Hand-over after the visit to a company that builds and tours its own science-fiction exhibitions.

They want a wearable surface suit: helmet, coverall, gloves, boots and an unpowered exoskeleton frame along every limb, with a display stand. By day it stands among visitors. In the evening a presenter wears it on stage. They need five a year.

- **Figure:** fixed by their art director. Slim, frame knees about 600 mm above the floor, moving struts in view at knees and elbows. On its stand it goes into a case 2.1 m high.
- **Wearer:** about 1.78 m, average build, boots 45, gloves 10. Where figure and fit disagree, the figure wins for the first lot, but they want to know what a proper fit takes.
- **Mass:** 27 kg worn at most. It carries no payload.
- **Movement:** knees and elbows bend 105°, thighs lift 80° forward, arms 105° forward and 70° sideways. Hands and fingers follow the wearer's own.
- **Loads when worn:** a presenter may squat until the frame stops him; allow 100 N m at each hip and knee. A helper may pull a forearm or shin with 100 N in any direction.
- **On display:** a visitor may push with 150 N at shoulder height. The suit keeps its pose, and nothing in it may move by itself.
- **Stand:** a foot of 400 x 400 mm at most. Their plinths take M8 anchors.
- **Helmet:** two white lamps and fresh air, 8 hours on a charge. Their adapters give 15 to 24 V through a 5.5 x 2.1 barrel plug. The presenter takes the helmet off alone, in gloves, with either hand.
- **Use:** indoors and dry. The coverall must come off the frame for washing.

The designer's answer:

## What loads the suit

- A pull of 100 N at the forearm cuff, 435 mm below the shoulder hinge, is 44 N m there. At the shin cuff, 585 mm below the hip, it is 59 N m.
- A squat puts 100 N m on each hip stop. The hip bar's ends are splayed by 14°, so the back takes 2 x 100 x cos 14° = 194 N m.
- The visitor's push at 1,486 mm is 223 N m at the floor. The suit and stand weigh about 37.5 kg. On a foot 345 mm square they resist tipping with 368 N x 0.17 m = 63 N m at best, so the stand must be anchored.

## Main choices

| Question | Taken | Rejected, and why |
|---|---|---|
| Holding the suit up | Post behind the back, up to the hips | Overhead hanger: a suit of 1,905 leaves only 195 mm in the case, and the hanger blocks the helmet |
| Shoulder | Three hinges and a sliding upper arm | One ball joint outside the arm: it lies 122 mm from the wearer's joint, and shifts by 2 x 122 x sin 40° = 157 mm as the arm rises 80° |
| Struts | Vented, free to slide | Gas spring: even 50 N on the elbow's 59 mm lever is up to 3 N m, against 0.7 N m of hinge friction |
| Finger joints | One pin in a slot curved about the wearer's joint | Hinge on the finger's back, 15 mm from his joint: over 80° it drags the link 2 x 15 x sin 40° = 19 mm |
| Hip and knee stops | Screw head on the link's edge, radius 36 | Two pins in hub slots: at the hip, slots for 8 mm pins take about 270° of the hub |

## Hinges that share one set of parts

An aluminium cap with a 15.9 mm journal is clamped to the inner link by an M8 countersunk screw. The outer link turns on it in a plastic bush, between acetal washers. A 100 N wave spring takes out rattle and gives about 0.7 N m of friction, an estimate to be tested.

No limb joint has a motor, so friction only has to hold the arms' pose. The left forearm and hand, budgeted at 0.9 kg, hang 15° off plumb: 0.9 x 9.81 x 0.2 x sin 15° = 0.46 N m at the elbow. The left shoulder needs nearly 0.7 N m and has nothing in hand. The boots stand on the floor and the base plate.

At hip and knee the stop screw takes 100 N m / 0.036 m = 2.8 kN, so it is an M8. The shoulder's takes 1.2 kN, and M6 will do. An acetal guard covers each of these stops on the wearer's side.

## Arms that stay on the wearer's joints

The abduction axis lies 60 mm outside his shoulder. The upper arm must therefore shorten by about 30 mm at 30° and 55 mm at 80°. It runs on a size 12 miniature rail, with 55 mm inward and 20 mm outward. The 100 N pull acts 332 mm below the carriage: 33 N m, against the long carriage's 36. A set screw locks the slide for display.

The hand passes through a thin bearing, 90 x 106 x 8, so the forearm twists about its own axis. A rod end beside the wrist carries the hand plate. Its bolt points through the wearer's joint.

## Legs and the way into the back

The leg links are 8 mm plate. A sideways pull bends the thigh top link flatwise. Through its bush seat 30 mm of width remains: 58.5 N m / (30 x 8² / 6) = 183 MPa, against about 275 for 6061-T6.

The hip bar is 76 mm high. A squat twists its plain length with 97,000 / (0.311 x 76 x 8²) = 64 MPa of shear. Two ribs, 8 x 30 on edge, carry the 194 N m up the spine. Beside their tapped holes they see 133 MPa if the spine plate takes none.

Rows of holes set the thigh from 370 to 400 mm and the shin from 350 to 380.

## One strut for four places

The knee needs 256 to 398 mm between eyes, the elbow 250 to 303. One strut works from 245 to 403, so every hinge meets its own stop at least 5 mm before the strut bottoms.

## Stand

The post is tube 35 x 5. The push gives 221 N m / 3,114 mm³ = 71 MPa at its foot, and from the side 72 N m / 896 mm³ = 80 MPa in the 25 mm rod above it, beside the cross pin's hole. The suit's shoe drops over this rod, and a cross pin stops it turning.

## Pieces and processes at five a year

| Pieces | Material | Process | What it asks of the shape |
|---|---|---|---|
| Covers, cuffs, yoke, helmet shell, hand parts | PA12 | Powder printed, painted | Hollow where thick; inserts, pilot or clearance holes for screws |
| Visor | PETG | Thermoformed | Cut off above the bubble's equator, so it draws off the plug |
| Flat links, ribs, shoulder bar | 6061-T6 | Laser cut, then drilled, tapped or reamed | Flat; the links turn over for the other side |
| Spine plate, hip bar, hip arms, shoulder brackets | 5052-H32 | Laser cut and bent | Inside radius 12 on 8 mm |
| Swing links, ankle blocks, knee lugs | 6061-T6 | Milled | |
| Neck and helmet rings, caps, barrels | 6061-T6 | Turned | Round, with few cross holes |
| Strut rods | Stainless 303 | Turned | |
| Washers, guards | Acetal | Laser cut | Flat |
| Coverall | Heavy fabric | Cut flat, sewn | Pleats at the seat, ease at knee and elbow |
| Pads | Foam | Cut | |
| Stand | S355 | Cut, turned, welded | |

No injection mould pays at this number; the visor needs only a forming plug. Boots, gloves, rails, bearings, rod ends, buckles, plungers, blowers and lamps are bought.

## Helmet, air and current

The helmet ring drops into the neck ring. One sprung pin under the chin locks it, and two ball plungers hold its back. The wearer pulls the red key and lifts the helmet off.

Two 40 mm blowers feed a duct over the head. The air runs down the visor and leaves by six cheek slots of 50 x 4 and by the neck.

The battery holds 7.4 V x 5.2 Ah = 38 Wh. At 3.2 W that is 12 hours. The charge controller takes 15 to 24 V and gives 1 A, so charging is an overnight job. One six-core lead climbs to a pull-apart plug at the helmet.

The cords along the arms are elastic dummies, pushed into barbed sockets. Both ends of the upper arm's hose sit on the same cover, so the slide doesn't pull it.

## Assembly and service

Weld the stand, then hang the bolted back frame on it. Set the boots in place, build each leg from the hip down to them and each arm from the shoulder, with struts and covers. Add wrists and hands, then coverall, harness and display bust, yoke, backpack and helmet.

For washing, four harness bolts come out and the limb straps open. Bonded trimmings stay on the cloth, so it wants washing by hand. The yoke lifts off once two thumb screws are out and its cord is unplugged. With helmet and yoke off and zip and buckles open, the bust comes out to make room for the presenter.

## Check against the brief

| Target | Verdict |
|---|---|
| Five a year | Met: no injection mould is needed |
| Case 2.1 m | Met: 1,905 mm |
| Knees about 600 mm up | Met: 610 to 620 on the stand |
| Struts in view | Met |
| Wearer 1.78 m, average build | Missed: he needs a wider coverall, thigh top links about 50 longer and shin end links about 70 shorter |
| Boots 45, gloves 10 | Met: bought in these sizes |
| 27 kg worn | To be tested: budget 24 kg |
| Knee and elbow 105°, thigh 80° | Met: 120°, 120° and 90°, with the legs 10 to 15° out and the arms held clear |
| Arm 105° forward, 70° sideways | Met, 120° and 80°, with the wings raised and, for the forward lift, the arm 18° out and swung back 15°. With the shoulder swung fully forward, the armour meets wing or yoke from 40° sideways, and short of 120° forward: the presenter must swing it back before he lifts the arm. To be tested: whether wing and yoke stand that contact |
| Hands and fingers follow | To be tested on a wearer |
| Squat, 100 N m | To be tested: the sums above stay below yield, but the hips' abduction hinges also take this moment across their washers |
| 100 N on a limb | Met at the shoulder bracket, by estimate: on the swing stop a 6 mm plate would come to 188 MPa, against a typical yield of 193 but a guaranteed one of only about 160. It is 8 mm thick, which gives 188 x (6/8)² = 106 MPa. To be tested: the arm's carriage, at 33 of its 36 N m |
| 150 N push | Met once anchored: 71 MPa in the post and 80 in the rod, against at least 345 |
| Keeps its pose, nothing moves by itself | Missed when a visitor pushes an arm or shoulder disc: 0.7 N m of friction gives way until the hinge meets its stop. Left alone, to be tested: the struts store no energy, but the left shoulder's friction has nothing in hand. The four hinges of each arm, from shoulder swing to elbow, need removable locks for the display that withstand the 150 N push; their size, and what they cost the links in strength, have to be worked out |
| Foot 400 x 400, M8 | Met: 345 square, 9 mm holes |
| Two white lamps, fresh air | Lamps met; the air flow is to be tested |
| 8 hours, 15 to 24 V, 5.5 x 2.1 plug | Met: 12 hours by calculation |
| Helmet off alone, either hand | To be tested in gloves |
| Washing | Met, by hand |

Other weak spots: the hinge washers see about 25 MPa at their edge under a sideways pull. Unworn finger links may yield at about 15 N sideways. Both are to be tested. Some printed edges are thin, and the two rings want deburring by hand.

The model that follows still has arms that can't be locked. That holds up its release, because the locks alter metal parts that would otherwise be cut wrong.

design.py (build123d, millimetres) builds the pieces and their assembly, and ends with product, the parts list, where each made piece names the folder of its shop programs. Its other words: bodies: what moves as one, the first standing still; joins: how the copies of a body hold; joints: a tree, each at 0 in the pose drawn; stops: copies that meet at the end of a range; loops: pins that close a linkage; cables: drawn only; order: each copy with the way it comes from, and how far; show: about six seconds of the product at work; stands: false if it is held, hung or bolted down; mounted: what a wall, door or bench holds; slings: cloth or cord fast to two bodies; bends: pressed aside as the other moves; yearly: how many are made in a year; spec: the ratings, loads, sizes and flows of such a product; drives: what moves each axis; tools: tool points with their payload. Part 1 of 5:

FILE: design.py
import contextlib
import functools
import math
from bisect import bisect

from build123d import *
from build123d.topology import SkipClean


# Surface suit with an unpowered exoskeleton, on its display stand. +x is the wearer's left, +y his back.
# Link outlines are (back, up, radius): circles that a taut line runs round, anticlockwise; a negative radius is a hollow.
LEFT, RIGHT = 1, -1
SIDES = {LEFT: "Left", RIGHT: "Right"}

# Axes of the left side
SWING_AT = (115, 133, 1514)
ABDUCTION_AT = (235, 112, 1486)
SHOULDER_AT = (297, 12, 1486)
UPPER_ARM, WRIST_AT, HAND_TWIST = 255, (-6, -268, -38), 25  # the wearer's wrist, from the elbow
# The upper arm slides freely from 200 to 275. The abduction axis lies 60 outside the wearer's shoulder, so the link shortens as his arm rises (29 at 30 degrees, 55 at 80); it lengthens for a longer arm.
ARM_SLIDE = (-55, 20)
WRIST_SET = 10  # a hand at rest leans so far toward its little finger
HIP_AT, HIP_SPLAY = (197, -28, 986), 14
HIP_RISE, HIP_IN, HIP_BACK = 60, 85, 181  # from the flexion pivot to the abduction pivot, whose axis passes over the wearer's hip
THIGH = 390
SHIN = {LEFT: 370, RIGHT: 360}  # the left is set one hole longer: that boot stands beside the plate
ANKLE_DROP, ANKLE_IN, BOOT_IN = 36, 7, 88
RANGES = {"shoulder swing": (-25, 25), "shoulder abduction": (0, 80), "shoulder flexion": (-30, 120), "elbow": (0, 120), "forearm twist": (-80, 80), "wrist": (-40, 40), "finger": (0, 80),
          "hip abduction": (-10, 30), "hip flexion": (-20, 90), "knee": (0, 120), "ankle": (-25, 25), "ankle roll": (-10, 10), "wing": (0, 85)}
POSE = {LEFT: {"shoulder flexion": 4, "elbow": 11, "hip abduction": 6, "hip flexion": 13, "knee": 24},
        RIGHT: {"shoulder flexion": -4, "elbow": 12, "hip abduction": 2, "hip flexion": -14, "knee": 0}}

# Pivot set, the same at all main hinges. An M8 screw clamps the cap's journal on the inner link; the outer link runs on it between two acetal washers.
# 100 N across the shin, 59 N m, is borne by the washers' faces (25 MPa at their edge) after half a degree
ARM_PLATE, LEG_PLATE, LINK_GAP, HUB_R, WIDE_HUB_R = 6, 8, 1, 21, 28
GIRDLE_PLATE = LEG_PLATE  # shoulder bar, swing links and shoulder brackets, which the whole arm bends flatwise when it lies on a stop
BUSH_BORE, BUSH_SEAT, BUSH_LENGTH = 16, 18, {ARM_PLATE: 5.5, LEG_PLATE: 8}  # seat H7
JOURNAL_D, END_PLAY, THRUST_BORE = 15.9, 0.3, 16.3
CAP_D, CAP_BORE, CAP_LAND_D, CAP_LAND, CAP_RIM, CAP_BEVEL = 36, 8.4, 27, 2, 4, 2
CAP_HOLES, CAP_HOLE = [(0, -12.5), (0, 12.5)], (3, 2)  # for the pin spanner that holds it: diameter, depth
PIVOT_THREAD, PIVOT_HEAD, PIVOT_NUT = 8, 17.9, (13, 4)  # ISO 10642, ISO 4035
# The wave spring lies round the cap's land, which keeps it from being flattened: 100 N and 0.7 N m of friction as fitted, 1,170 MPa at most.
WAVE_OD, WAVE_ID, WAVE_T, WAVE_FREE, WAVE_HIGH = 35, 28, 0.5, 3.7, CAP_LAND + END_PLAY
# Two opposite stop pins run through both links. 100 N at the far cuff (44 N m at the shoulder, 59 at the hip) gives at most 170 MPa, at the hip, in the seats of a wide hub.
HUBS = {"narrow": (15, 6, 40), "wide": (20, 8, 54)}  # the pins' radius and diameter, the thrust washer's diameter
SLOT_PLAY, PIN_PRESS = 0.8, 0.03
# For each hinge: where the first stop pin stands on the inner link, which way it runs in the outer link's slot, and its hub
STOPS = {"shoulder swing": (0, -1, "wide"), "shoulder abduction": (220, -1, "wide"), "elbow": (340, -1, "narrow"), "hip abduction": (100, -1, "wide"), "ankle": (90, -1, "narrow")}
# Where the range is long or a squatting wearer's weight comes on the stop, the head of a screw in the outer link lands in hollows of the inner link's edge, and the hub stays whole.
# 100 N m at hip or knee is 2.8 kN and 50 MPa there; 44 N m at the shoulder is 1.2 kN. For each: where the screw stands, which way it runs, its thread and length, the hub's radius
EDGE_STOPS = {"shoulder flexion": (270, -1, ARM_PLATE, WIDE_HUB_R), "hip flexion": (270, -1, LEG_PLATE, 24), "knee": (285, 1, LEG_PLATE, 24)}
EDGE_STOP_R, HORN_R = 36, 5
# On the wearer's side a guard covers the screw's whole way, and keeps fingers and cloth out of the stop. It is thin, so that the shoulder's clears the raised wing.
GUARD_R, GUARD_ARC, GUARD_T, GUARD_BORE, GUARD_SCREWS = 43, 86, 2, 20, [(6, -15), (6, 15)]
CLEAR = {3: 3.4, 4: 4.5, 5: 5.5, 6: 6.6}
INSERT_LENGTH = {3: 4, 4: 8, 6: 12}
PRINT_PLAY, GLUE_PLAY, PILOT = 0.3, 0.2, 2.3

# The dummy cords are elastic, and are pushed into printed sockets, whose two barbs bite into them: cord, mouth, the way in which it leaves
CORD_WALL, CORD_DEEP, CORD_BARB, BARB_PITCH = 2, 10, 0.6, 3
CORD_SOCKETS = {"arm head": [(8, (43, 20, 34.5), (1, 0.9, 0))],
                "upper arm": [(11, (65, -44, 14.8), (0.1, -1, 0)), (11, (28, -202, 11), (0.9, 1, 0))],
                "shroud": [(8, (s * 28, 4, -52), (s, 0, 0.8)) for s in (-1, 1)],
                "forearm": [(4.5, (24 + k / 3, -55 - k, 10.6), (1, 0.3, 0)) for k in (0, 7)],
                "hand": [(4.5, (44 + k / 2, -53 - k, 6), (1, 0.5, 0)) for k in (0, 6)],
                "carrier": [(6, (0, 34, 16), (0, 1, 0))],
                "yoke": [(8, (0, 0, 9), (0, 0, 1))]}

# Cuffs: link, the limb's centre on it (back, up, out), the limb's radius, height, half arc, the four screws (their middle's back, apart across and along the limb)
# 100 N fore or aft at a cuff pulls each insert with 190 N at most.
CUFFS = {"upper arm": ((-16, -165, -95), 52, 50, 52, (1, 20, 30)), "forearm": ((-6, -180, -54), 44, 56, 70, (-7, 18, 34)),
         "thigh": ((-2, 150, -89), 76, 110, 52, (-9, 16, 56)), "shin": ((6, -195, -84), 72, 110, 52, (22, 20, 40))}
CUFF_WALL, CUFF_BOSS = 3, 12
# Hook-and-loop straps tie each cuff to its limb. One end is stitched round the bar of the front catch; the other is drawn through the rear catch and pressed back on itself.
STRAPS = {"upper arm": ([0], 38), "forearm": ([0], 25), "thigh": ([-30, 30], 38), "shin": ([-32, 32], 20)}  # up from the cuff's middle, width
STRAP_TAIL, STRAP_BAR = 110, (15, 6)  # the tail lets a strap out by 70
CALF_R, BUTTONHOLE = 58, 22  # the shin straps run inside the trouser leg, and come out under their catches
WEBBING = 2
WRIST_BAND_UP, WRIST_BAND_R, WRIST_BAND_WIDE, WRIST_BAND_ARC = 25, 56, 42, 359
BAND_RISE_AT, BAND_RISE = 15, 24  # over the back of the hand its lower edge rises, and lets the hand plate bend up
HEM_R = 39
SEAM_TAPE = (30, 0.5)  # under the arm strap the sleeve's halves are sewn flat to a tape, which the stitches draw into the cloth, so that no ridge chafes
CATCH, CATCH_ARC = (30, 6, 9), 40  # width, cheek beside the strap, height
KNEE_AT, KNEE_R, KNEE_CORD = {LEFT: (164, -112, 587), RIGHT: (-90, 41, 552)}, 70, (3.5, 72)  # the cord's diameter and height above the knee

# Coverall. Rows are (z, centre x, centre y, half width, half depth, fullness), each limb as if on the left.
# The panels are drawn as they hang on the display, up to their sewing lines; the allowances inside the seams are left out
CLOTH, CLOTH_BITE, CLOTH_STEP, CLOTH_EASE = 2, 0.2, 8, 30
WAIST_Z, NECK_Z, ARMHOLE_X, SLEEVE_END_Z, BACK_Y = 1008, 1516, 165, 1002, 100  # the seam round the hips
NECKLINE, NECKLINE_R = 12, 75  # where the neck opening leaves the chest panels, as an angle
WAIST = [(1004, 0, -32, 164, 119, 2.9), (1100, 0, -16, 161, 134, 2.6), (1180, 0, -15, 160, 134, 2.6)]
CHEST = WAIST + [(1260, 0, -12, 158, 129, 2.6), (1330, 0, -9, 162, 125, 2.6), (1380, 0, -7, 178, 121, 2.6), (1430, 0, -5, 194, 111, 2.5), (1470, 0, -5, 199, 94, 2.4),
                 (1500, 0, -4, 188, 77, 2.4), (1516, 0, -4, 160, 64, 2.4), (1530, 0, -4, 120, 52, 2.4)]
SEAT = [(935, 76, -47, 101, 102, 2.3), (970, 38, -40, 136, 110, 2.5)] + WAIST
TROUSER = {LEFT: [(700, 156, -103, 76, 76, 2), (820, 122, -76, 82, 83, 2.1), (860, 108, -64, 88, 89, 2.1), (900, 94, -53, 93, 96, 2.2)] + SEAT,
           RIGHT: [(700, 102, 18, 76, 76, 2), (775, 101, -8, 78, 88, 2.2), (820, 98, -23, 82, 92, 2.3), (860, 95, -34, 85, 95, 2.3), (900, 90, -44, 89, 98, 2.3)] + SEAT}
CALF = {LEFT: [(320, 203, -50, 66, 68, 2.1), (352, 197, -59, 74, 77, 2.2), (385, 192, -66, 77, 80, 2.2), (465, 187, -80, 73, 76, 2.1), (520, 176, -98, 71, 74, 2), (585, 164, -110, 70, 72, 2),
               (650, 157, -112, 69, 70, 2), (750, 145, -96, 76, 76, 2)],
        RIGHT: [(335, 103, 118, 65, 68, 2.1), (375, 102, 104, 71, 76, 2.2), (430, 101, 90, 71, 76, 2.1), (480, 98, 68, 68, 72, 2), (552, 94, 42, 70, 76, 2), (610, 98, 32, 68, 72, 2),
                (665, 101, 24, 71, 74, 2), (750, 102, 6, 76, 76, 2)]}
CALF_SEAM = {LEFT: -82, RIGHT: 46}
SEAT_PLEATS = (822, 56, 3, 32)  # the seat's ease hangs in pleats, which open as the hip bends: lowest z, pitch, count, depth
UPPER_SLEEVE = [(1290, 223, -17, 52, 52, 2), (1345, 216, -14, 50, 57, 2), (1380, 194, -11, 66, 66, 2.1), (1420, 180, -8, 76, 72, 2.2), (1460, 170, -6, 80, 67, 2.2),
                (1492, 163, -3, 79, 52, 2.2), (1511, 152, 2, 62, 32, 2), (1523, 134, 8, 26, 18, 2), (1531, 122, 10, 12, 10, 2)]
LOWER_SLEEVE = [(985, 258, -74, 42, 45, 2), (1100, 251, -46, 44, 47, 2), (1180, 242, -26, 47, 52, 2.1), (1250, 230, -16, 52, 58, 2.1), (1340, 221, -14, 52, 52, 2)]
# Folds are (angle from the front toward the outside, z, slope, half length, half width, depth).
CHEST_FOLDS = [(42, 1085, 50, 45, 15, 2.5), (14, 1215, 100, 70, 20, 2.5), (-38, 1230, 80, 80, 20, 3), (44, 1335, 75, 45, 17, 2.5), (-50, 1340, 110, 50, 18, 3)]
TROUSER_FOLDS = {LEFT: [(35, 872, -22, 45, 13, 2.5), (-10, 868, -15, 35, 13, 2)],
                 RIGHT: [(-12, 925, 55, 50, 16, 4), (-25, 870, 60, 70, 15, 4.5), (5, 815, 50, 50, 13, 4), (-70, 810, 30, 45, 13, 3)]}
CALF_FOLDS = [(60, 512, -25, 45, 10, 4), (48, 484, -18, 50, 10, 4), (-45, 455, 15, 50, 13, 3.5), (5, 425, -50, 50, 14, 3.5), (-35, 385, 35, 50, 12, 4), (35, 342, 4, 80, 13, 3.5),
              (20, 308, -20, 40, 12, 2.5), (-60, 335, -20, 45, 11, 3), (40, 672, -8, 45, 10, 2.5), (-60, 655, 70, 40, 13, 3)]
UPPER_SLEEVE_FOLDS = [(42, 1432, 12, 30, 11, 3), (52, 1402, -50, 22, 11, 2), (60, 1482, 25, 45, 11, 2.5)]
LOWER_SLEEVE_FOLDS = [(25, 1252, 25, 50, 13.5, 4), (10, 1212, 50, 45, 11, 4), (40, 1170, 62, 55, 11, 4.5), (10, 1128, 45, 45, 10, 4), (35, 1102, 30, 35, 12, 3), (-20, 1068, -8, 35, 12, 2),
                      (-15, 1044, 8, 35, 12, 1.5), (-45, 1240, -20, 40, 11, 3), (-50, 1140, -40, 45, 11, 3)]
# Sewn-on panels: x from, x to, z from, z to, thickness
FLAG, SHIELD, ZIP_FLAP = (-32, 44, 1364, 1412, 2), (-24, 40, 1414, 1444, 2), (-78, -36, 1040, 1360, 3)
ZIP_X, ZIP_GAP, ZIP_WIDE, ZIP_THICK = -57, 0.4, 26, 1.5  # concealed, from the neck to the hips; its second slider opens it from below while the yoke is on
THIGH_BANDS = [(12, 200, 908, 938, 5), (12, 220, 826, 856, 5)]
# Flat patterns, as sewing lines (across, up) for straight limbs; left and right are cut from the same one, turned over. Each is cut larger by the allowance.
# The seat's ease is tucked into the side seam as pleats; that of knee and elbow blouses, and draws through under the straps
SEAM_ALLOWANCE, SEAT_EASE, KNEE_EASE, ELBOW_EASE, TROUSER_LONG = 10, 120, 50, 30, 284
ARMHOLE, CROTCH = [(0, 0), (0, 300), (-65, 330), (-80, 510)], [(0, 0), (240, 0), (295, 136), (255, 160)]
PATTERNS = {**{name: [(0, 0), *((wide + x, y) for x, y in ARMHOLE), (0, ARMHOLE[-1][1])] for name, wide in (("chest front", 250 - ZIP_X), ("chest side", 250 + ZIP_X))},
            **{name: half + [(-x, y) for x, y in half[::-1]] for name, half in (("chest back", [(235 + x, y) for x, y in ARMHOLE]), ("calf", [(100, 0), (115, 100), (120, 465 + KNEE_EASE)]),
                                                                                ("lower sleeve", [(62, 0), (80, 200), (80, 320 + ELBOW_EASE)]))},
            "trouser front": CROTCH + [(250, TROUSER_LONG), (0, TROUSER_LONG)],
            "trouser back": CROTCH + [(235, TROUSER_LONG + SEAT_EASE), (0, TROUSER_LONG + SEAT_EASE)],
            "upper sleeve": [(0, 0), (160, 0), (160, 240), (120, 228), (40, 70), (0, 50)]}
BAND_LENGTHS = (235, 265)
# Topstitched seams: angle, z, slope, length
POCKET_SEAMS, FLAP_SEAMS, STITCH = [(52, 1046, 47, 94), (71, 1058, -48, 50), (62, 1106, 58, 40)], (-65, -49), (1.6, 0.3)  # the flap's run straight down, at these x; a seam's width and depth
SHOULDER_SEAMS, EDGE_SEAM = [(28, 1446, -32, 40), (53, 1446, 32, 40)], 5  # a chevron; bands and straps are stitched so far from their edges
# Cords and fittings, at (angle, z) on the cloth
PIPING_D, PIPING = 8, [(66, 1182), (52, 1180), (38, 1178), (30, 1170), (29, 1140), (28, 1100), (26, 1062), (17, 1022), (3, 985), (-16, 958), (-29, 940)]
TRIM_D, TRIM_RIB, TRIM_RIBS = 25, 3, 30
TRIM_START = {LEFT: (-7.5, 1456), RIGHT: (-1.5, 1452)}
TRIM = [(-2, 1420), (2, 1388), (14, 1364), (36, 1358), (64, 1372), (86, 1405), (98, 1450)]
BADGES = {"small": (25, 1391, 36), "large": (41, 1281, 42)}  # angle, z, diameter
PORTS, PORT_D, PORT_HIGH, PORT_THREAD = [(-34, 1034), (-35, 1086)], 50, 14, 12
ELBOW_D, ELBOW_OUT, ELBOW_DROP, COUPLING_D, COUPLING_LONG = 17, 28, 30, 24, 38
POUCH_AT, POUCH, POUCH_TONGUE = (-166, -80, 844), (46, 40, 184), -74
TAB_AT, TAB = 14, (32, 84, 12)
PAD = [(-18, -50, 26), (18, -50, 26), (30, 5, 30), (27, 44, 26), (-27, 44, 26), (-30, 5, 30)]
PAD_STEPS, PAD_CROWN, PAD_EARS = [(37, 0), (72, -2), (90, -12), (98, -22)], 190, [(58, 48), (68, -28)]  # (out, growth); crown radius; (angle, up)
PAD_SEAM, PAD_RIVETS = 79, (24, 71)  # the groove round its crown, out from the knee; (angle, up)

# Helmet and yoke, from the middle of the neck ring's lower face
NECK_AT, NECK_TILT = (0, -20, 1580), 30
NECK_BORE, NECK_D, NECK_HIGH, NECK_LIP, NECK_PLAY = 250, 278, 18, 3, 0.4
NECK_GROOVES, NECK_GROOVE = (3, 9), (2, 1)  # heights; width and depth
SPIGOT_D, HELMET_FLANGE, HELMET_UPSTAND = 260, 5, 10
NECK_SCREW_R, NECK_SCREWS, LATCH_Z = 134.5, (55, 115, 160), 10  # angles from the front
RING_SCREWS, LATCH_HOLE = (50, 110, 160), 4.5
# One sprung pin under the chin locks the helmet, and two ball plungers hold its back down with 35 N. The wearer pulls the red key with either hand, and lifts the helmet off.
DETENT_AT, DETENT, DETENT_BALL, DETENT_STROKE, DETENT_SEAT, DETENT_CLEAR = 140, (6, 14), 3.5, 1, 3, 0.2
FAN_LINE, CHIN, SHELL_WALL = -157, 20, 3.5  # the shell's sections fan out from a line ahead of the chin
SHELL = [(0, 294, 137), (12, 338, 140), (24, 380, 142), (37, 410, 139)]  # angle, far end, half width
VISOR, VISOR_WALL, VISOR_CUT = (138, 194.5, 184), 2, 18  # half axes of the bubble, which is cut off above its equator
RIM, RIM_WIDE, RIM_HIGH, RIM_GROOVE, RIM_FLOOR, GASKET = (142, 198), 14, 14, (3.5, 8.5), 2, 2
RIM_SCREWS, RIM_SCREW_Z, RIM_BOSS = (15, 65, 115, 165, 215, 325), 9, 20
MODULE_AT, MODULE_TILT, MODULE_WALL = (143, 7, 106), 20, 2.5
MODULE, SPOT_BOX = (-40, 40, -63, 63, 0, 32), (-32, 32, -30, 14, 28, 60)
MODULE_SCREWS = [(22, 44), (22, -48)]
LAMPS, LAMP_D, LAMP_LONG = [(-40, 43, 17), (-32, -3, 45)], 16, 16
VENT_AT, VENT_BOX = (0, 128, 142), (-66, 66, -30, 30, -70, 0)
FAN_SIDE, FAN_DEEP, FAN_PITCH, FAN_BORE, FAN_X, FAN_STAND = 40, 10, 32, 37.4, 36, 12  # 40 mm frame, holes 32 apart
SOCKET_D, SOCKET_AT, LEAD_HOLE = 12, (-32, 14), (0, 20)
SWITCH_AT, SWITCH_HOLE = (0, 15), (19.2, 12.9)  # on top of the lamp module, where the wearer's left forefinger reaches it
CHEEK_RIBS = [(3.5, 72), (6, 76), (8.5, 80)]
# The blowers feed a duct over the head. From its mouth at the brow the air runs down the visor, and leaves by the cheek vents and the neck.
DUCT_HALF, DUCT_FLOOR, DUCT_MOUTH, DUCT_DEEP, DUCT_WALL, DUCT_LEADS = 66, 105, 10, 28, 2, (80, 150)
DUCT_SCREWS, DUCT_EAR = [(DUCT_HALF + 6, 78, 124), (DUCT_HALF + 6, 50, 222)], 3
FAN_PLUG, FAN_PLUG_AT = [(-3, -2), (3, -2), (3, 1), (2, 2), (-2, 2), (-3, 1)], (7, 2, -6)  # on the wall between the blowers
CHEEK_VENTS, CHEEK_VENT = [(14, 54), (20, 53), (26, 52)], (50, 4)  # 1,200 mm2 beside the mouth, open with the blowers stopped too
LINER_D, LINER_THICK, LINER_AT = 60, 10, [(27, 180, DUCT_DEEP), (20, 122, SHELL_WALL), (20, 238, SHELL_WALL)]
# The yoke's lower edge: angle from the front, x, y, z
YOKE_EDGE = [(-20, -45, -112, -137), (0, 0, -114, -134), (20, 45, -112, -137), (36, 84, -107, -151), (55, 138, -88, -126), (72, 176, -54, -78), (90, 192, 0, -48),
             (115, 172, 62, -40), (145, 105, 112, -38), (180, 0, 124, -36), (215, -105, 112, -38)]
YOKE_R, YOKE_WALL, YOKE_FLANGE, YOKE_SWELL, YOKE_SPLIT = 143, 4, 6, 7, 0.1
YOKE_PLATES = [(62, 76), (78, 100)]  # raised plates, between these angles
YOKE_LATCH_AT, YOKE_LATCH, YOKE_CORD_AT = (47, 0.55), (78, 20, 9), (108, 0.55)
CLASP_AT, CLASP_TILT = (0, -128, -106), 8
CLASP, CLASP_SCREWS, NAME_PLATE, CLASP_KEY = (-34, 34, -28, 26), [(-27, 16), (27, 16)], (54, 28, 3), (18, 38, 6)
KEY_FRAME, KEY_DROP, KEY_SEAT = (-12, 12, -31, 13), 9, (12, 22.5, 24.5)  # from the latch's shoulder: the frame's back, the key's seat, the frame's face
CHIN_GUARD, CHIN_STRIP = [(151, 13, 27, 22), (145, 27, 56, 17)], (146.5, 30, 50, 8)  # radius, from and to which angle, height
WING_AT = (192, 0, -36)  # the hinge, in the tilted frame of the neck ring
WING_ROOT, WING_TIP = 10, 106
WING_SECTIONS = [[(-92, -2), (-72, 0), (18, 0), (22, 6), (-72, 8), (-94, 7)], [(-74, 24), (-62, 10), (2, -38), (22, -16), (-42, 42), (-68, 44)]]
WING_KNUCKLE, WING_KNUCKLE_R, WING_EAR, WING_PIN = (-45, -5), 8, 10, 4
WING_CATCH_AT, WING_CATCH = ((95, -75, 34), (96, 22, 36), (12, -52, 0)), (36, 16, 14)  # middle, length and outward; its bar, and its head's length and width

# Arm links. The arm head and the upper arm, which slides on it, count from the shoulder, the forearm from the elbow.
ELBOW_STRUT_TOP, ELBOW_STRUT_END = (101, -33), (54, -24)
ARM_HEAD_CORE = [(0, 0, WIDE_HUB_R), (-46, -70, 10), (-46, -168, 8), (-25, -168, 8), (3, -84, -20), (4, -42, 14)]
ARM_HEAD_COVER = [(0, 0, 32), (-36, -22, 8), (-51, -73, 6), (-10, -73, 6), (28, -10, 22)]
ARM_HEAD_ROOM, ARM_HEAD_SCREWS = (-41.5, -10.5, -90, -24), [(-49, -68), (-3, -55)]
UPPER_ARM_HORN = [(48, -132, -30), (92, -56, 10), (*ELBOW_STRUT_TOP, 10), (58, -42, 10)]
UPPER_ARM_CORE = [(-36, -91, 5), (-49, -133, -8), (-46, -149, 7), (-30, -185, 16), (0, -UPPER_ARM, HUB_R), *UPPER_ARM_HORN, (-16, -74, -12)]
UPPER_ARM_COVER = [(-55, -90, 7), (-53, -136, 7), (-31, -186, 20), (-18, -222, 14), (14, -222, 9), (13, -148, 9), (-12, -90, 7)]
HORN_COVER, UPPER_ARM_SCREWS = [(-2, -142, 8), (12, -142, 8), (48, -132, -27), (78, -60, 15), (76, -38, 12), (58, -42, 13), (-1, -88, 8)], [(-28, -150), (2, -205), (82, -52)]
UPPER_ARM_BULK = [(-55, -100, 8), (-53, -138, 8), (-45, -168, 8), (-45, -100, 8)]
UPPER_ARM_PANEL = [(-46, -108, 5), (-39, -176, 5), (-14, -176, 5), (-22, -108, 5)]
ARM_HEAD_TOP, ARM_COVER_TOP, ARM_COVER_BULK, SLEEVE_PLAY, DISC_D, DISC_HIGH = 34, 18, 12, 0.6, 58, 9
# Miniature profile rail 12 with a long carriage (36 N m), between two screw heads as its stops
RAIL, RAIL_AT, RAIL_PITCH, RAIL_SINK = (12, 125, 8), (-26, -87), 25, 4.5
CARRIAGE, CARRIAGE_AT, CARRIAGE_HOLES, CARRIAGE_TAP, GUIDE_HIGH = (27, 45.4, 10), (RAIL_AT[0], -103), 20, 3.5, 13
SLIDE_STOP_OFF, SLIDE_LOCK_AT, SLIDE_LOCK_LONG, CARRIAGE_WASHER = 10.5, (-46, -149), 20, (3.2, 9, 0.8)
# The hand goes through a thin ball bearing under the wrist band, so that it twists about the forearm's own axis. The ring in the bearing carries a rod end beside the wrist,
# whose bolt points through the middle of the wearer's joint: the hand plate bends with his hand, and doesn't shift on it
WRIST_BEARING, WRIST_BEARING_UP, WRIST_BORE, WRIST_RIM, WRIST_LAND, TWIST_STOP = (90, 106, 8), 33, 84, 4, 2.5, 30
WRIST_BALL_OUT, WRIST_SPACER, WRIST_EAR, WRIST_LEAN, WRIST_STUD_TILT = 42, (6.2, 8, 2), (14, 6), 18, 25
WRIST_LUG, WRIST_SCREWS = (-20, 20, 43, 64), [(WRIST_AT[0] + x, -212) for x in (-7, 7)]
FOREARM_CORE = [(0, 0, HUB_R), (-10, -150, 18), (-7, -206, 16), (44, -64, -28), (*ELBOW_STRUT_END, 10)]
FOREARM_COVER = [(-22, -92, 10), (-32, -150, 10), (-21, -195, 8), (14, -195, 8), (14, -160, 9), (12, -58, 8), (-4, -58, 8)]
FOREARM_PANEL = [(-17, -100, 4), (-26, -146, 4), (-10, -152, 4), (9, -140, 4), (8, -74, 4), (-3, -74, 4)]
FOREARM_COVER_TOP, FOREARM_SCREWS = 15, [(0, -90), (-6, -180)]
BEND_R = {LEG_PLATE: 12}
SWING_DEEP = 42
SHOULDER_ARM = [(52, -WIDE_HUB_R - 20, -20), (200, 0, WIDE_HUB_R), (-5, WIDE_HUB_R + 30, -30)]  # the bracket beyond its horned hub

# Leg links. The thigh top counts from the hip, thigh and shin from the knee, the shin end from the ankle.
KNEE_STRUT_TOP, KNEE_STRUT_END = (88, 335), (66, -62)
HIP_HALF, HIP_TAPER = 38, 24  # half the height of hip bar and hip arm; the arm's end tapers to its hub
HIP_ARM = [(112, HIP_RISE - HIP_HALF - 30, -30), (HIP_BACK + HIP_IN, HIP_RISE, HIP_HALF), (146, HIP_RISE, HIP_HALF), (-5, 56, -30)]  # beyond its horned hub
THIGH_TOP_CORE = [(0, 0, 24), (0, -135, 16)]
THIGH_CORE = [(70, 215, 16), (*KNEE_STRUT_TOP, 11), (52, 332, -18), (-6, 302, 16), (-8, 100, 16), (0, 0, HUB_R)]  # beyond its horned hub
THIGH_WINDOWS = [[(13, 122, 6), (46, 208, 9), (14, 208, 9)], [(32, 248, 8), (60, 248, 8), (64, 286, 8), (32, 286, 8)]]
THIGH_COVER = [(-18, 36, 7), (20, 36, 7), (49, 108, 7), (84, 214, 8), (-20, 214, 8), (-22, 104, 8)]
THIGH_PANEL = [(-12, 66, 4), (16, 70, 4), (34, 98, 4), (-16, 98, 4)]
THIGH_COVER_TOP, THIGH_COVER_SCREWS = 20, [(66, 200), (-12, 196), (0, 54)]
SHIN_CORE = [(0, 0, HUB_R), (6, -62, 20), (-56, -150, -60), (14, -236, 10), (34, -300, 12), (54, -240, 10), (52, -152, 14), (118, -62, -84)]
SHIN_COVER = [(0, 0, 25), (6, -62, 24), (-56, -150, -56), (7, -228, 8), (66, -228, 8), (62, -150, 14), (118, -62, -80)]
SHIN_BLOCK = [(30, -144, 6), (28, -224, 6), (67, -224, 6), (67, -156, 6)]
SHIN_COVER_TOP, SHIN_BLOCK_TOP, SHIN_COVER_SCREWS = 14, 29, [(22, -112), (13, -195)]
SHIN_STUDS, SHIN_BLOCK_STUDS = [(9, -100), (38, -118)], [(35, -152), (62, -160), (33, -219), (62, -219)]
SHIN_END_CORE = [(0, 0, HUB_R), (70, 42, -40), (36, 84, 11), (34, 110, 12), (18, 98, 10)]
SHIN_END_COVER = [(0, 0, 25), (74, 42, -40), (68, 100, 7), (62, 112, 7), (30, 126, -12), (2, 112, 7)]
SHIN_END_WINDOW, SHIN_END_SCREWS = [(34, 76, 6), (57, 98, 2), (25, 96, 2)], [(8, 44), (17, 72)]
ADJUST_PITCH, ADJUST_STEPS = 10, 3  # thigh 370 to 400, shin 350 to 380; a key reaches all four screws with the covers on
THIGH_SCREWS, THIGH_ROW = [(0, -95), (0, -135)], (0, 235)
SHIN_SCREWS, SHIN_ROW = [(34, 80), (34, 110)], (34, -300)
LUG_SCREWS, LUG_HOLES, LUG_R, LUG_STEP, LUG_RECESS = [(12, -60), (16, -76)], [(36, -65), (49, -64)], 9, 10, (10, 7)
COVER_BEVEL, COVER_SEAT = 4, 3  # a cover screw's head bears this far above the core
ANKLE_BLOCK = [(0, 0, HUB_R), (-16, -27, -5), (-8, -ANKLE_DROP - 9, 3), (8, -ANKLE_DROP - 9, 3), (16, -27, -5)]
KNUCKLE_WIDE, KNUCKLE_HALF = 22, 12

# Knees and elbows have the same strut. It is vented and only slides: it stores nothing that could throw a limb onto its stop, or move the suit on its stand.
# Lengths count from the upper eye
BARREL_D, BARREL_BORE, BARREL_THREAD, BARREL_PITCH, ROD_D = 25, 20, 21, 1, 12
EYE_TO_FACE, STRUT_MOUTH, PLUG_HEAD, PLUG_THREAD, TOP_PLUG_HEAD = 17, 223, 4, 10, 9
ROD_LONG, PISTON_LONG, PISTON_D, PISTON_THREAD, ROD_TAP, VENT_D = 177, 15, 19.6, 6, 22, 2
TOMMY_D, TOMMY_DEEP = 3, 6  # holes by which cap and rod are tightened
STRUT_SPACERS, SPACER_D, SPACER_NOSE = {"long": 28.5, "shoulder": 21.5}, 16, 9
BALL_WIDE = 9  # M6 rod end
SHROUD = [(-24, 15, 18), (-40, 22, 20), (-100, 20, 20), (-108, 17, 18), (-150, 17, 18), (-158, 21, 20), (-190, 20, 19), (-212, 14.5, 15)]  # along, half width, height

# Dummy cylinders on the flanks, and the box on the left ribs
FLANK_AT, FLANK_WAY, FLANK_LONG, FLANK_ROD = (174, -60, 1215), (11, 27, -136), 135, 26
CARRIER_AT, CARRIER = (72, 1238), (40, 60, 26)
TORSO_BOX_AT, TORSO_BOX = (54, 1238), (38, 60, 28)

# Hand, from the back of the wrist: x toward the little finger, y up, z out of its back
HAND_PLATE = [(-24, -23, 6), (-37, -56, 5), (-37, -62, 5), (37, -62, 5), (37, -56, 5), (24, -23, 6)]
HAND_UNDER, HAND_TOP, KNUCKLE_Y = -10, 8, -84
PHALANX = {"long": 45, "middle": 30, "tip": 25}
FINGERS = {"index": (-33, -2, "long"), "middle": (-11, 1, "long"), "ring": (11, 5, "long"), "little": (33, 10, "middle")}  # across, splay, first link
THUMB_AT, THUMB_TURN, THUMB_SPLAY = (-62, -63, -18), -20, -8
THUMB_BALL, THUMB_BRIDGE = (42, 45, -2), 7
FINGER_CURL = (5, 14, 14)
# Each finger link is banded to its own length of the wearer's finger, which leads it, and its one pin follows in a curved slot of the link before.
# The slot's centre is the wearer's own joint, so the chain keeps to his finger as it bends.
# The pins are pressed through the slot until they are flush: their knurled middle bites into the tongue, whose holes print a little small, and their smooth ends run in the fork.
LINK_WIDE, TONGUE, FINGER_PIN, PIN_SWELL, FINGER_PLAY, FINGER_IN = 10, 4, 2, 0.08, 0.2, 13
TRACK_R, TRACK_RIM, TRACK_HALF, TRACK_MOUTH, KNUCKLE_STUB = 15, 4.7, 12, 10, 20
GLOVE_R, HAND_WRIST = 8.5, (-10, -8, -37)
# The glove pulls out from under a palm strap and the links' elastic loops.
PALM_STRAP, PALM_STRAP_Y, PALM_STRAP_WIDE, PALM_STRAP_T = [(-31, -29, 11), (31, -29, 11), (38, -10, 4), (-38, -10, 4)], -60, 10, 1.5
LOOP, LOOP_WIDE, LOOP_T = [(0, 0, GLOVE_R), (5, 10, 1), (-5, 10, 1)], 6, 0.8
LOOP_AT = {"long": 28, "middle": 15, "tip": 20}
PALM_FOLD = 7.5
PALM = [(-84, 0, 22, 42, 14, 3.5), (-60, 0, 25, 42, 15, 3.2), (-30, -2, 28.5, 38, 18, 2.8), (-8, -10, 37, 30, 20, 2.3), (12, -7, 37, 28, 22, 2)]

# Boot, from the floor under the top of its shaft. Rows: station, front y, z, rear y, z, half width, fullness
PLATE_THICK = 10
SOLE_Z, BOOT_TURN, BOOT_LEAN = {LEFT: 0, RIGHT: PLATE_THICK}, {LEFT: 25, RIGHT: 11}, {LEFT: (30, 0), RIGHT: (-10, 10)}
BOOT_HIGH, BOOT_R, BOOT_WALL, SOLE_THICK = 270, 67, 5, 32
BOOT = [(0, -228, 50, -228, 28, 24, 2.4), (0.5, -221, 66, -221, 22, 42, 2.6), (1.2, -198, 82, -198, 18, 56, 2.8), (2.2, -158, 93, -148, 16, 61, 2.8), (3.4, -117, 105, -70, 14, 58, 2.7),
        (4.6, -86, 120, 20, 12, 56, 2.6), (5.6, -68, 134, 74, 36, 55, 2.4), (6.6, -62, 152, 72, 100, 58, 2.2), (7.6, -64, 174, 68, 155, 63, 2.1),
        (8.4, -BOOT_R, 196, BOOT_R, 196, BOOT_R, 2), (10.8, -BOOT_R, BOOT_HIGH, BOOT_R, BOOT_HIGH, BOOT_R, 2)]
SOLE = [(-12, -196, 42), (12, -196, 42), (8, -140, 58), (4, 42, 50), (-4, 42, 50), (-8, -140, 58)]
SOLE_LUGS = 22
INSTEP, INSTEP_TAB = [(-130, 130), (7, 70), (23, 106), (-110, 164)], [(-22, -118), (22, -118), (32, -98), (-32, -98)]  # the strap from the side, its tab from above
TOE_CAP, HEEL_CAP = [(-240, 30), (-120, 30), (-135, 52), (-196, 56), (-240, 62)], [(30, 30), (110, 30), (110, 110), (62, 100)]
MUDGUARD, SOLE_WELT, INSTEP_SEAM = [(-114, 30), (24, 30), (22, 54), (-84, 50), (-104, 78), (-134, 70)], 26, [(-140, 141), (12, 74), (12, 76), (-140, 143)]
BOOT_TONGUE, BOOT_QUARTER = (-30, 30, 153, 190, 5), [(-16, 134), (34, 118), (38, 188), (-18, 188)]  # panels stitched on the shaft, from the front and from the side
COLLAR_HIGH, COLLAR_WALL, BADGE_TURN, INSTEP_THICK = 46, 6, 12, 7
# The collar is slit over the boot's rear zip and bonded on its outer half only: 20 N spring it open by 20, and a hook-and-loop strap draws it shut.
COLLAR_SLIT_AT, COLLAR_SLIT, BOOT_STRAP = 100, 12, (110, 38)  # the strap's arc and width
ANCHOR_T, ANCHOR_HIGH, ANCHOR_PLAY, LOCK_PIN = 2, 46, 1.55, 6
ROLL_WASHER = (6.4, 12, 0.5)  # DIN 137 B, 2.6 high when free; one fills the play on each side
ANCHOR_RIVETS, RIVET_HOLE, RIVET_GRIP = [(0, -16.8), (0, 16.8)], 4.1, 8
ANCHOR_EAR, ANCHOR_TAB = 8, 8  # half widths

# Back frame, harness and backpack
# A push of 150 N at the shoulders gives 80 MPa in the stand rod and 70 MPa at the foot of the post, which bends 12.
# A wearer who squats on both hip stops bends the back with 194 N m. It goes from the hip bar (64 MPa of shear) through the shoe into two ribs on edge: 115 MPa at their screws, 25 in the spine plate.
SPINE_Y, SPINE_T, SPINE_HALF, SHELF_END, SHELF_BOLT = 112, 8, 45, 154, (28, 143)
BAR_SCREWS, YOKE_FOOT, YOKE_RIB, WASHER_T = [(-11, 143), (11, 143)], 12, (98, 114, 117), 1.6
SPINE_SIDE = [(27, 1014, 10), (77, 1075, -40), (46, 1145, 14), (126, 1270, -90), (72, 1390, 14), (SPINE_HALF + 20, 1440, -20), (SPINE_HALF - 5, 1600, 5)]
SPINE = SPINE_SIDE + [(-x, z, r) for x, z, r in SPINE_SIDE[::-1]]
SPINE_WINDOW = [(0, 1225, 14), (0, 1330, 14)]
RIB_T, RIB_DEEP, RIB_SCREWS, RIB_TAP, RIB_BOLTS = 8, 30, (1110, 1175, 1345, 1405), 10, (1032, 1100)
BELT_Z, BELT_WIDE, BELT_R, BELT_X, BELT_FRONT = 1145, 50, 62, 84, -120
HARNESS_X, HARNESS_WIDE, HARNESS_R, HARNESS_TOP_Z, CHEST_BUCKLE_Z = 70, 25, 100, 1400, 1320
TAIL_LONG, STITCH_LONG, BELT_LAP = 70, 38, 48  # the end by which a buckle is drawn tight; the stitched lap at its other half; each strap's box-stitched lap inside the belt
HARNESS_BOLTS = [(-44, BELT_Z), (44, BELT_Z), (-HARNESS_X, 1390), (HARNESS_X, 1390)]
BACK_PAD = (-88, 88, 1118, 1420, 20)
# On the wearer's side the bolt heads lie 15 deep in holes of liner and cushion. With these four out and the limb straps open, harness and coverall come off the frame for washing.
CUSHION, BACK_LINER_T, CUSHION_T = (2 - BELT_X, BELT_X - 2, 1110, 1404, 8), 8, 12
BODY_PAD_T, HIP_PAD_WIDE, SHOULDER_PAD_WIDE, SHOULDER_PAD_OUT, SHOULDER_PAD_ARC = 8, 70, 44, 8, 140
HIP_BAR_BOLTS = [(x, HIP_AT[2] + HIP_RISE + up) for x in (-20, 20) for up in (-26, 26)]
PACK_AT, PACK_WIDE, PACK_HIGH, PACK_R, PACK_WALL = (0, SPINE_Y + SPINE_T + RIB_DEEP + 1, 1296), 270, 336, 34, 2.5
TRAY_DEEP, LID_DEEP, LID_BEVEL = 46, 54, 22
PACK_BOLTS = [(x, z) for x in (-20, 20) for z in (-110, 70)]
LID_SCREWS = [(x, z) for x in (-116, 116) for z in (-149, 149)]
LID_HOLE = 5.2  # wide for M4, since lid and tray shrink differently in printing
BATTERY, BATTERY_AT = (72, 76, 20), (0, -40)  # four 18650 cells, side by side
BOARD, BOARD_AT, BOARD_HOLES, BOARD_STAND = (80, 56, 1.6), (0, 112), [(x, y) for x in (-35, 35) for y in (-23, 23)], 8
PLUGS, PLUG_PITCH = {"battery": (-20, -20), "charge": (24, -20), "helmet": (-26, 20)}, 2.5  # JST XH sockets of 3, 2 and 6 pins on the board, pin 1
TRIMMER_AT = (24, 10)
GLAND_AT, JACK_AT = (-70, 30), (70, 26)  # across, out from the tray's floor
BUST = [(1173, 0, -19, 133, 90, 3), (1280, 0, -13, 140, 86, 2.8), (1380, 0, -10, 150, 84, 2.6), (1436, 0, -6, 150, 78, 2.4), (1464, 0, -5, 124, 56, 2.2), (1484, 0, -10, 62, 48, 2),
        (1506, 0, -13, 48, 47, 2), (1555, 0, -32, 54, 58, 2), (1600, 0, -66, 72, 80, 2.2), (1655, 0, -70, 78, 86, 2.2), (1695, 0, -62, 60, 64, 2.1), (1714, 0, -55, 18, 20, 2)]

# Stand
PLATE, PLATE_AT, PLATE_TURN, PLATE_HOLES = 345, (-47, 33), -27, [(-150, 150), (150, 150), (-156, 40), (114, -6)]
POST_D, POST_WALL, STAND_ROD, STAND_LIFT = 35, 5, 25, 90
FOOT_D, FOOT_PLAY, FOOT_HIGH, ROD_PLUG, ROD_COLLAR = 45, 0.3, 50, 40, 6  # the socket is bored to slip over the raw post
SHOE, SHOE_Z, CROSS_PIN = (56, 36, 110), 1000, 6

# Standard parts: head diameter, head height, key; across flats, height
CAP_HEADS = {3: (5.5, 3, 2.5), 4: (7, 4, 3), 5: (8.5, 5, 4), 6: (10, 6, 5), 8: (13, 8, 6)}
BUTTON_HEADS = {3: (5.7, 1.65, 2), 4: (7.6, 2.2, 2.5), 5: (9.5, 2.75, 3), 6: (10.5, 3.3, 4)}
THIN_NUT = (10, 3)
LATCH_THREAD, LATCH_TRAVEL, LATCH_CLEAR = 15, 4, 0.8  # the drawn pin clears the helmet ring by this
KNOB = [(6, 11), (9, 15.5)]  # the cone under its knob
# Side-release buckles by their strap: width, thickness, length closed, the socket's length, a slot's length, a bar's width, wall over the prongs, the socket's closed mouth
BUCKLES = {BELT_WIDE: (57, 10, 78, 51, 4.6, 5, 1.8, 9), HARNESS_WIDE: (31, 8, 49, 31, 3.5, 3.2, 1.4, 6)}


UP = (Align.CENTER, Align.CENTER, Align.MIN)
SIDEWAYS = Plane.YZ.location  # x back, y up, z out to the left
BACKWARD = Plane((0, 0, 0), x_dir=(-1, 0, 0), z_dir=(0, 1, 0)).location  # y up, z to the back
FORWARD = Plane.XZ.location  # y up, z to the front
OVER = Rot(180, 0, 0)


def polar(radius, angle):
    return radius * math.cos(math.radians(angle)), radius * math.sin(math.radians(angle))


def spot(place, x=0.0, y=0.0, z=0.0):
    return (place * Pos(x, y, z)).position


def way(place, x=0.0, y=0.0, z=1.0):
    return (spot(place, x, y, z) - place.position).normalized()


def sided(side, v):
    v = Vector(v)
    return Vector(side * v.X, v.Y, v.Z)


def on_side(side, place, flip="x"):
    """The place on that side of the body. flip is the piece's own axis across which it is symmetric or mirrored."""
    x, z = (side if flip == "x" else 1), (side if flip == "z" else 1)
    return Plane(sided(side, place.position), x_dir=sided(side, way(place, x, 0, 0)), z_dir=sided(side, way(place, 0, 0, z))).location


def mirrored(left):
    with BuildPart() as right:
        add(left)
        mirror(about=Plane.YZ, mode=Mode.REPLACE)
    return right.part


def tangents(circles):
    """For each circle of an outline, the angles of the outward normal at which the line arrives and leaves."""
    leaves = [math.degrees(math.atan2(b[1] - a[1], b[0] - a[0]) - math.acos((a[2] - b[2]) / math.dist(a[:2], b[:2]))) for a, b in zip(circles, circles[1:] + circles[:1])]
    return [(leaves[k - 1], leaves[k - 1] + ((leaves[k] - leaves[k - 1]) % 360 if c[2] > 0 else -((leaves[k - 1] - leaves[k]) % 360))) for k, c in enumerate(circles)]


def outline(circles, grow=0.0):
    arcs = [[Vector(u, v) + Vector(polar(r + grow, a)) for a in (a0, (a0 + a1) / 2, a1)] for (u, v, r), (a0, a1) in zip(circles, tangents(circles))]
    return Face(Wire([edge for arc, after in zip(arcs, arcs[1:] + arcs[:1]) for edge in (Edge.make_three_point_arc(*arc), Edge.make_line(arc[2], after[0]))]))


def oblong(x0, x1, y0, y1, r):
    return [(x0 + r, y0 + r, r), (x1 - r, y0 + r, r), (x1 - r, y1 - r, r), (x0 + r, y1 - r, r)]


def raised(face, z0, z1, bevel=0.0):
    solid = Solid.extrude(face.moved(Pos(0, 0, z0)), (0, 0, z1 - z0))
    return solid.chamfer(bevel, None, solid.faces().sort_by(Axis.Z)[-1].edges()) if bevel else solid


def slab(circles, z0, z1, bevel=0.0, grow=0.0):
    return raised(outline(circles, grow), z0, z1, bevel)


def prism(points, z0, z1, bevel=0.0):
    return raised(Face(Wire.make_polygon(points)), z0, z1, bevel)


def block(x0, x1, y0, y1, z0, z1, bevel=0.0):
    solid = Solid.make_box(x1 - x0, y1 - y0, z1 - z0, Plane((x0, y0, z0)))
    return solid.chamfer(bevel, None, solid.edges()) if bevel else solid


def pegs(d, z0, z1, points=((0, 0),), place=Location()):
    return [Solid.make_cylinder(d / 2, z1 - z0, Plane((x, y, z0))).moved(place) for x, y in points]


def ribs(box, count, step, place=Location()):
    return [block(*box).moved(place * Pos(Vector(step) * k)) for k in range(count)]


def studs(points, z, place=Location()):
    """Dummy screw heads, printed with their cover."""
    return [(head - socket).moved(place) for head, socket in zip(pegs(5, z - 1, z + 1.2, points), pegs(2, z, z + 2, points))]


def cut(solids):
    add(solids, mode=Mode.SUBTRACT)


def cord_sockets(host, place=Location()):
    mouths = [(d, place * Plane(at, z_dir=toward).location) for d, at, toward in CORD_SOCKETS[host]]
    for d, mouth in mouths:
        add(pegs(d + 2 * CORD_WALL, -CORD_DEEP - CORD_WALL, 0, place=mouth))
    for d, mouth in mouths:
        r = (d + GLUE_PLAY) / 2
        barbs = [(r - bite, z) for z in (-2 * BARB_PITCH - 1, -BARB_PITCH - 1) for bite in (0, CORD_BARB)]
        cut(turned([(0, -CORD_DEEP), (r - CORD_BARB, -CORD_DEEP), (r, CORD_BARB - CORD_DEEP), *barbs, (r, -1), (r, d), (0, d)]).moved(mouth))


def turned(profile):
    """A round piece from its half section (radius, z)."""
    with BuildPart() as piece:
        with BuildSketch(Plane.XZ):
            with BuildLine():
                Polyline(*profile, close=True)
            make_face()
        revolve(axis=Axis.Z)
    return piece.part


def ring(bore, d, z0, z1):
    return turned([(bore / 2, z0), (d / 2, z0), (d / 2, z1), (bore / 2, z1)])


def bent(path, thickness, radius):
    """The edge view of a bent plate, from the corners of its middle line and the inside radius, or a list of one for each bend."""
    sides, radii = [], radius if isinstance(radius, list) else [radius] * len(path)
    for off in (thickness / 2, -thickness / 2):
        points = [Vector(p) for p in path]
        runs = [(b - a).normalized() for a, b in zip(points, points[1:])]
        lefts = [Vector(-r.Y, r.X) for r in runs]
        edges, last = [], points[0] + lefts[0] * off
        for k, corner in enumerate(points[1:-1]):
            turn, middle = math.asin(max(-1, min(1, runs[k].cross(runs[k + 1]).Z))), radii[k] + thickness / 2
            centre = corner - runs[k] * middle * abs(math.tan(turn / 2)) + lefts[k] * math.copysign(middle, turn)
            arc = [centre + n.normalized() * (off - math.copysign(middle, turn)) for n in (lefts[k], lefts[k] + lefts[k + 1], lefts[k + 1])]
            edges, last = edges + [Edge.make_line(last, arc[0]), Edge.make_three_point_arc(*arc)], arc[2]
        sides.append(edges + [Edge.make_line(last, points[-1] + lefts[-1] * off)])
    a, b = sides
    return Face(Wire([*a, Edge.make_line(a[-1] @ 1, b[-1] @ 1), *b[::-1], Edge.make_line(b[0] @ 0, a[0] @ 0)]))

def blend(rows, t):
    """A table's row at t of its first column, on curves that never overshoot."""
    t = min(max(t, rows[0][0]), rows[-1][0])
    k = min(bisect([r[0] for r in rows], t), len(rows) - 1) - 1
    rates = [[(v - u) / (rows[i + 1][0] - rows[i][0]) for u, v in zip(rows[i], rows[i + 1])] for i in (max(k - 1, 0), k, min(k + 1, len(rows) - 2))]
    first, second = ([2 * p * q / (p + q) if p * q > 0 else 0 for p, q in zip(a, b)] for a, b in zip(rates, rates[1:]))
    h = rows[k + 1][0] - rows[k][0]
    s = (t - rows[k][0]) / h
    return [(1 + 2 * s) * (1 - s) ** 2 * a + s * (1 - s) ** 2 * h * p + s * s * (3 - 2 * s) * b + s * s * (s - 1) * h * q for a, b, p, q in zip(rows[k], rows[k + 1], first, second)][1:]


def spaced(a, b, count):
    return [a + (b - a) * k / count for k in range(count + 1)]


def oval(a, b, fullness, angle):
    """A point of a section, at an angle from the front toward +x. Fullness 2 is an ellipse, 6 nearly square."""
    c, s = polar(1, angle)
    r = (abs(s) ** fullness + abs(c) ** fullness) ** (-1 / fullness)
    return Vector(a * r * s, -b * r * c)


def level_rings(rows, heights, count=24):
    """Sections from rows of (z, centre x, centre y, half width, half depth, fullness)."""
    return [[Vector(*row[:2], z) + oval(*row[2:], 360 * k / count) for k in range(count)] for z in heights for row in [blend(rows, z)]]


def surface(rings, grow):
    """The faces through rings of points, moved out by grow, and their two rims, which stay in their planes. One long loft would ripple, so it goes in short runs."""
    wires = []
    for j, points in enumerate(rings):
        n, moved = len(points), []
        square = (points[0] - points[n // 2]).cross(points[n // 4] - points[3 * n // 4])
        for k, p in enumerate(points):
            along = rings[j + 1][k] - rings[j - 1][k] if 0 < j < len(rings) - 1 else square
            moved.append(p + (points[(k + 1) % n] - points[k - 1]).cross(along).normalized() * grow)
        wires.append(Wire([Edge.make_spline(moved[n // 2:] + moved[:n // 2], periodic=True, parameters=list(range(n + 1)))]))
    ends = [round(k) for k in spaced(0, len(wires) - 1, 1 if len(wires) < 14 else len(wires) // 5)]
    return [face for a, b in zip(ends, ends[1:]) for face in Shell.make_loft(wires[a:b + 1]).faces()], (wires[0], wires[-1])


def skin(rings, grow=0.0):
    faces, rims = surface(rings, grow)
    return Solid(Shell([*faces, *map(Face, rims)])).fix()


def sleeve(rings, inner, outer):
    """The wall between two skins, open at both ends."""
    (outside, a), (inside, b) = surface(rings, outer), surface(rings, inner)
    return Solid(Shell([*outside, *inside, *(Face.make_surface_from_curves(p.edge(), q.edge()) for p, q in zip(a, b))])).fix()


def angle_of(side, joint):
    pose = POSE[side]
    return {"ankle": pose["knee"] - pose["hip flexion"], "ankle roll": pose["hip abduction"], "forearm twist": HAND_TWIST, **pose}.get(joint, 0)


@functools.cache
def frames(side):
    """Where each link of that side's limbs would stand on the left. A link's z is its hinge axis."""
    turn = {joint: angle_of(side, joint) for joint in RANGES}
    f = {"shoulder": Pos(SHOULDER_AT) * SIDEWAYS, "hip bar": Pos(HIP_AT) * Rot(0, 0, HIP_SPLAY) * Pos(-HIP_IN, HIP_BACK, HIP_RISE) * BACKWARD}
    f["arm head"] = f["shoulder"] * Pos(0, 0, LINK_GAP) * Rot(0, 0, -turn["shoulder flexion"])
    f["upper arm"] = f["arm head"] * Pos(0, 0, ARM_PLATE + GUIDE_HIGH)
    f["forearm"] = f["upper arm"] * Pos(0, -UPPER_ARM, -LINK_GAP - ARM_PLATE) * Rot(0, 0, -turn["elbow"])
    f["wrist"] = f["forearm"] * Pos(WRIST_AT)
    f["wrist ring"] = f["wrist"] * Rot(0, -turn["forearm twist"], 0)
    f["hand"] = f["wrist ring"] * Rot(0, 0, WRIST_SET) * Pos(HAND_WRIST).inverse()
    f["hip foot"] = f["hip bar"] * Rot(0, 0, -turn["hip abduction"])
    f["hip"] = f["hip foot"] * BACKWARD.inverse() * Pos(HIP_IN - LINK_GAP, -HIP_BACK, -HIP_RISE) * SIDEWAYS
    f["thigh top"] = f["hip"] * Pos(0, 0, LINK_GAP) * Rot(0, 0, -turn["hip flexion"])
    f["thigh"] = f["thigh top"] * Pos(0, -THIGH, -LEG_PLATE)
    f["shin"] = f["thigh"] * Pos(0, 0, LEG_PLATE + LINK_GAP) * Rot(0, 0, turn["knee"])
    f["shin end"] = f["shin"] * Pos(0, -SHIN[side], LEG_PLATE)
    f["ankle"] = f["shin end"] * Pos(0, 0, -LINK_GAP) * Rot(0, 0, -turn["ankle"])
    f["anchor"] = f["ankle"] * Pos(0, -ANKLE_DROP, -ANKLE_IN) * Rot(turn["ankle roll"], 0, 0)
    f["collar"] = f["anchor"] * Pos(0, 0, -BOOT_IN) * SIDEWAYS.inverse()
    return f


def hub(joint):
    return HUBS[STOPS[joint][2]]


def stop_pins(joint):
    return [polar(hub(joint)[0], STOPS[joint][0] + half) for half in (0, 180)]


def stop_screw(joint, angle=0, radius=EDGE_STOP_R):
    start, sense, _, _ = EDGE_STOPS[joint]
    return polar(radius, start + sense * angle)


def horned_hub(joint):
    """The stretch of an inner link's outline round which the stop screw runs: a horn and its hollow at each end of the range."""
    _, sense, screw, hub_r = EDGE_STOPS[joint]
    head = CAP_HEADS[screw][0] / 2
    first, last = RANGES[joint][::sense]
    beyond = sense * math.degrees((head + HORN_R) / EDGE_STOP_R)
    horn = lambda angle: (*stop_screw(joint, angle, EDGE_STOP_R + head), HORN_R)
    return [horn(first - beyond), (*stop_screw(joint, first), -head), (0, 0, hub_r), (*stop_screw(joint, last), -head), horn(last + beyond)]


def stop_slots(joint, at=(0, 0)):
    """The curved slots whose ends meet the stop pins at the ends of the joint's range."""
    if joint in EDGE_STOPS:
        return []
    (start, sense, _), (radius, pin, _) = STOPS[joint], hub(joint)
    spare = math.degrees(SLOT_PLAY / 2 / radius)
    a, b = sorted(start + sense * end for end in RANGES[joint])
    with BuildSketch() as slot:
        SlotArc(Edge.make_three_point_arc(*(polar(radius, t) for t in (a + spare, (a + b) / 2, b - spare))), pin + SLOT_PLAY)
    return [slot.face().moved(Pos(*at) * Rot(0, 0, half)) for half in (0, 180)]


def bush_seat(joint, thickness, at=(0, 0), place=Location()):
    """What an outer link loses at a hinge: the reamed seat and the stop slots."""
    return [*pegs(BUSH_SEAT, 0, thickness, [at], place), *(raised(slot, 0, thickness).moved(place) for slot in stop_slots(joint, at))]


def guard_turn(joint):
    start, sense, _, _ = EDGE_STOPS[joint]
    return Rot(0, 0, start + sense * sum(RANGES[joint]) / 2)


def screw_seat(joint, z0, z1, place=Location()):
    """What an inner link loses at a hinge: the M8 thread, and the stop pins' reamed holes or the threads for the guard."""
    more = pegs(hub(joint)[1] - PIN_PRESS, z0, z1, stop_pins(joint), place) if joint in STOPS else pegs(4, z0, z1, GUARD_SCREWS, place * guard_turn(joint))
    return pegs(PIVOT_THREAD, z0, z1, place=place) + more


def cuff_place(side, link):
    """z runs up the limb and x toward the link."""
    return frames(side)[link] * Pos(CUFFS[link][0]) * SIDEWAYS.inverse()


def strap_place(side, link, k=0):
    return cuff_place(side, link) * Pos(0, 0, STRAPS[link][0][k])


def buttonholes(side):
    return [strap_place(side, "shin", k) * Rot(0, 0, s * (CATCH_ARC - 1)) * Pos(CUFFS["shin"][1], 0, 0) * SIDEWAYS for s in (-1, 1) for k in (0, 1)]


def tab_place(side):
    return strap_place(side, "upper arm") * Rot(0, 0, TAB_AT) * Pos(0, -CUFFS["upper arm"][1] - WEBBING, 0) * FORWARD


def band_place(side):
    return frames(side)["wrist"] * Pos(0, WRIST_BAND_UP) * SIDEWAYS.inverse() * Rot(0, 0, BAND_RISE_AT)


def boot_top(side):
    centre = frames(side)["collar"].position
    return Vector(centre.X, centre.Y, SOLE_Z[side] + BOOT_HIGH)


@functools.cache
def garment(part, side):
    """A tube of the coverall: its rows, its folds, its lower and upper edge, and the cylinders (place, radius, half height, half arc) to which cuffs, straps and pads hold it."""
    def held(link):
        _, radius, high, arc, _ = CUFFS[link]
        ups, wide = STRAPS[link]
        straps = [(Plane(strap_place(side, link, k)), radius, wide / 2, 180) for k in range(len(ups))]
        tails = [(Plane(cuff_place(side, link) * Rot(0, 0, 95)), radius, ups[-1] + wide / 2, 45)]
        return [(Plane(cuff_place(side, link)), radius, high / 2, arc)] + (tails if link == "shin" else straps)
    arm_seam, leg_seam, top = round(strap_place(side, "upper arm").position.Z), round(strap_place(side, "thigh").position.Z), boot_top(side)
    tucked = [(top.Z + up, top.X, top.Y, BOOT_R - BOOT_WALL, BOOT_R - BOOT_WALL, 2) for up in (-40, 6)]
    knee = (Plane(sided(side, KNEE_AT[side]), x_dir=(0, -1, 0), z_dir=(0, 0, 1)), KNEE_R, 72, 72)
    wrist = (Plane(band_place(side)), HEM_R, WRIST_BAND_WIDE / 2 - CLOTH_STEP / 2, 180)
    lag = [(frames(LEFT)[link].position.Z, frames(side)[link].position.Y - frames(LEFT)[link].position.Y) for link in ("wrist", "forearm", "upper arm")]
    hung = lambda rows: [(z, x, y + blend(lag, z)[0], *rest) for z, x, y, *rest in rows]
    return {"chest": (CHEST, CHEST_FOLDS, WAIST_Z, NECK_Z, []),
            "trouser": (TROUSER[side], TROUSER_FOLDS[side], leg_seam, WAIST_Z, held("thigh")),
            "calf": (tucked + CALF[side], CALF_FOLDS, top.Z - 15, leg_seam, [knee] + held("thigh") + held("shin")),
            "upper sleeve": (hung(UPPER_SLEEVE), UPPER_SLEEVE_FOLDS, arm_seam, UPPER_SLEEVE[-1][0], held("upper arm")),
            "lower sleeve": (hung(LOWER_SLEEVE), LOWER_SLEEVE_FOLDS, SLEEVE_END_Z, arm_seam, held("upper arm") + [wrist] + held("forearm"))}[part]


def fade(beyond, over):
    s = min(max(beyond / over, 0), 1)
    return 1 - s * s * (3 - 2 * s)


@functools.cache
def cloth_holds(part, side):
    return [(plane.origin, (plane.x_dir, plane.y_dir, plane.z_dir), *sizes) for plane, *sizes in garment(part, side)[-1]]


def cloth_point(part, side, angle, z):
    rows, folds, _, _, _ = garment(part, side)
    x, y, a, b, fullness = blend(rows, z)
    out, lift = oval(a, b, fullness, angle), 0
    for at, height, slope, long, wide, deep in folds:
        round_, (c, s) = math.radians((angle - at + 180) % 360 - 180) * (a + b) / 2, polar(1, slope)
        along, across = (round_ * c + (z - height) * s) / long, ((z - height) * c - round_ * s) / wide
        lift += 2 * deep * across * math.exp(-across ** 2 - along ** 2)
    low, pitch, count, deep = SEAT_PLEATS
    if part == "trouser" and low < z < low + count * pitch:
        lift += deep * math.sin(math.pi * (z - low) / pitch) ** 2 * fade(abs(angle % 360 - 180) - 15, 45)
    p = Vector(x, y, z) + out * (1 + lift / out.length)
    if part in ("chest", "trouser") and z > SEAT[0][0]:  # the back lies flat on its pad
        p = Vector(p.X, min(p.Y, BACK_Y), z)
    for origin, axes, radius, half, arc in cloth_holds(part, side):
        u, v, w = map((p - origin).dot, axes)
        grip = fade(abs(w) - half - CLOTH_STEP / 2, CLOTH_EASE) * fade(abs(math.degrees(math.atan2(v, u))) - arc - 8, CLOTH_EASE)
        if grip:
            centre = origin + axes[2] * ((z - origin.Z) / axes[2].Z)
            p = centre + (p - centre) * (1 + grip * (radius / math.hypot(u, v) - 1))
    return p
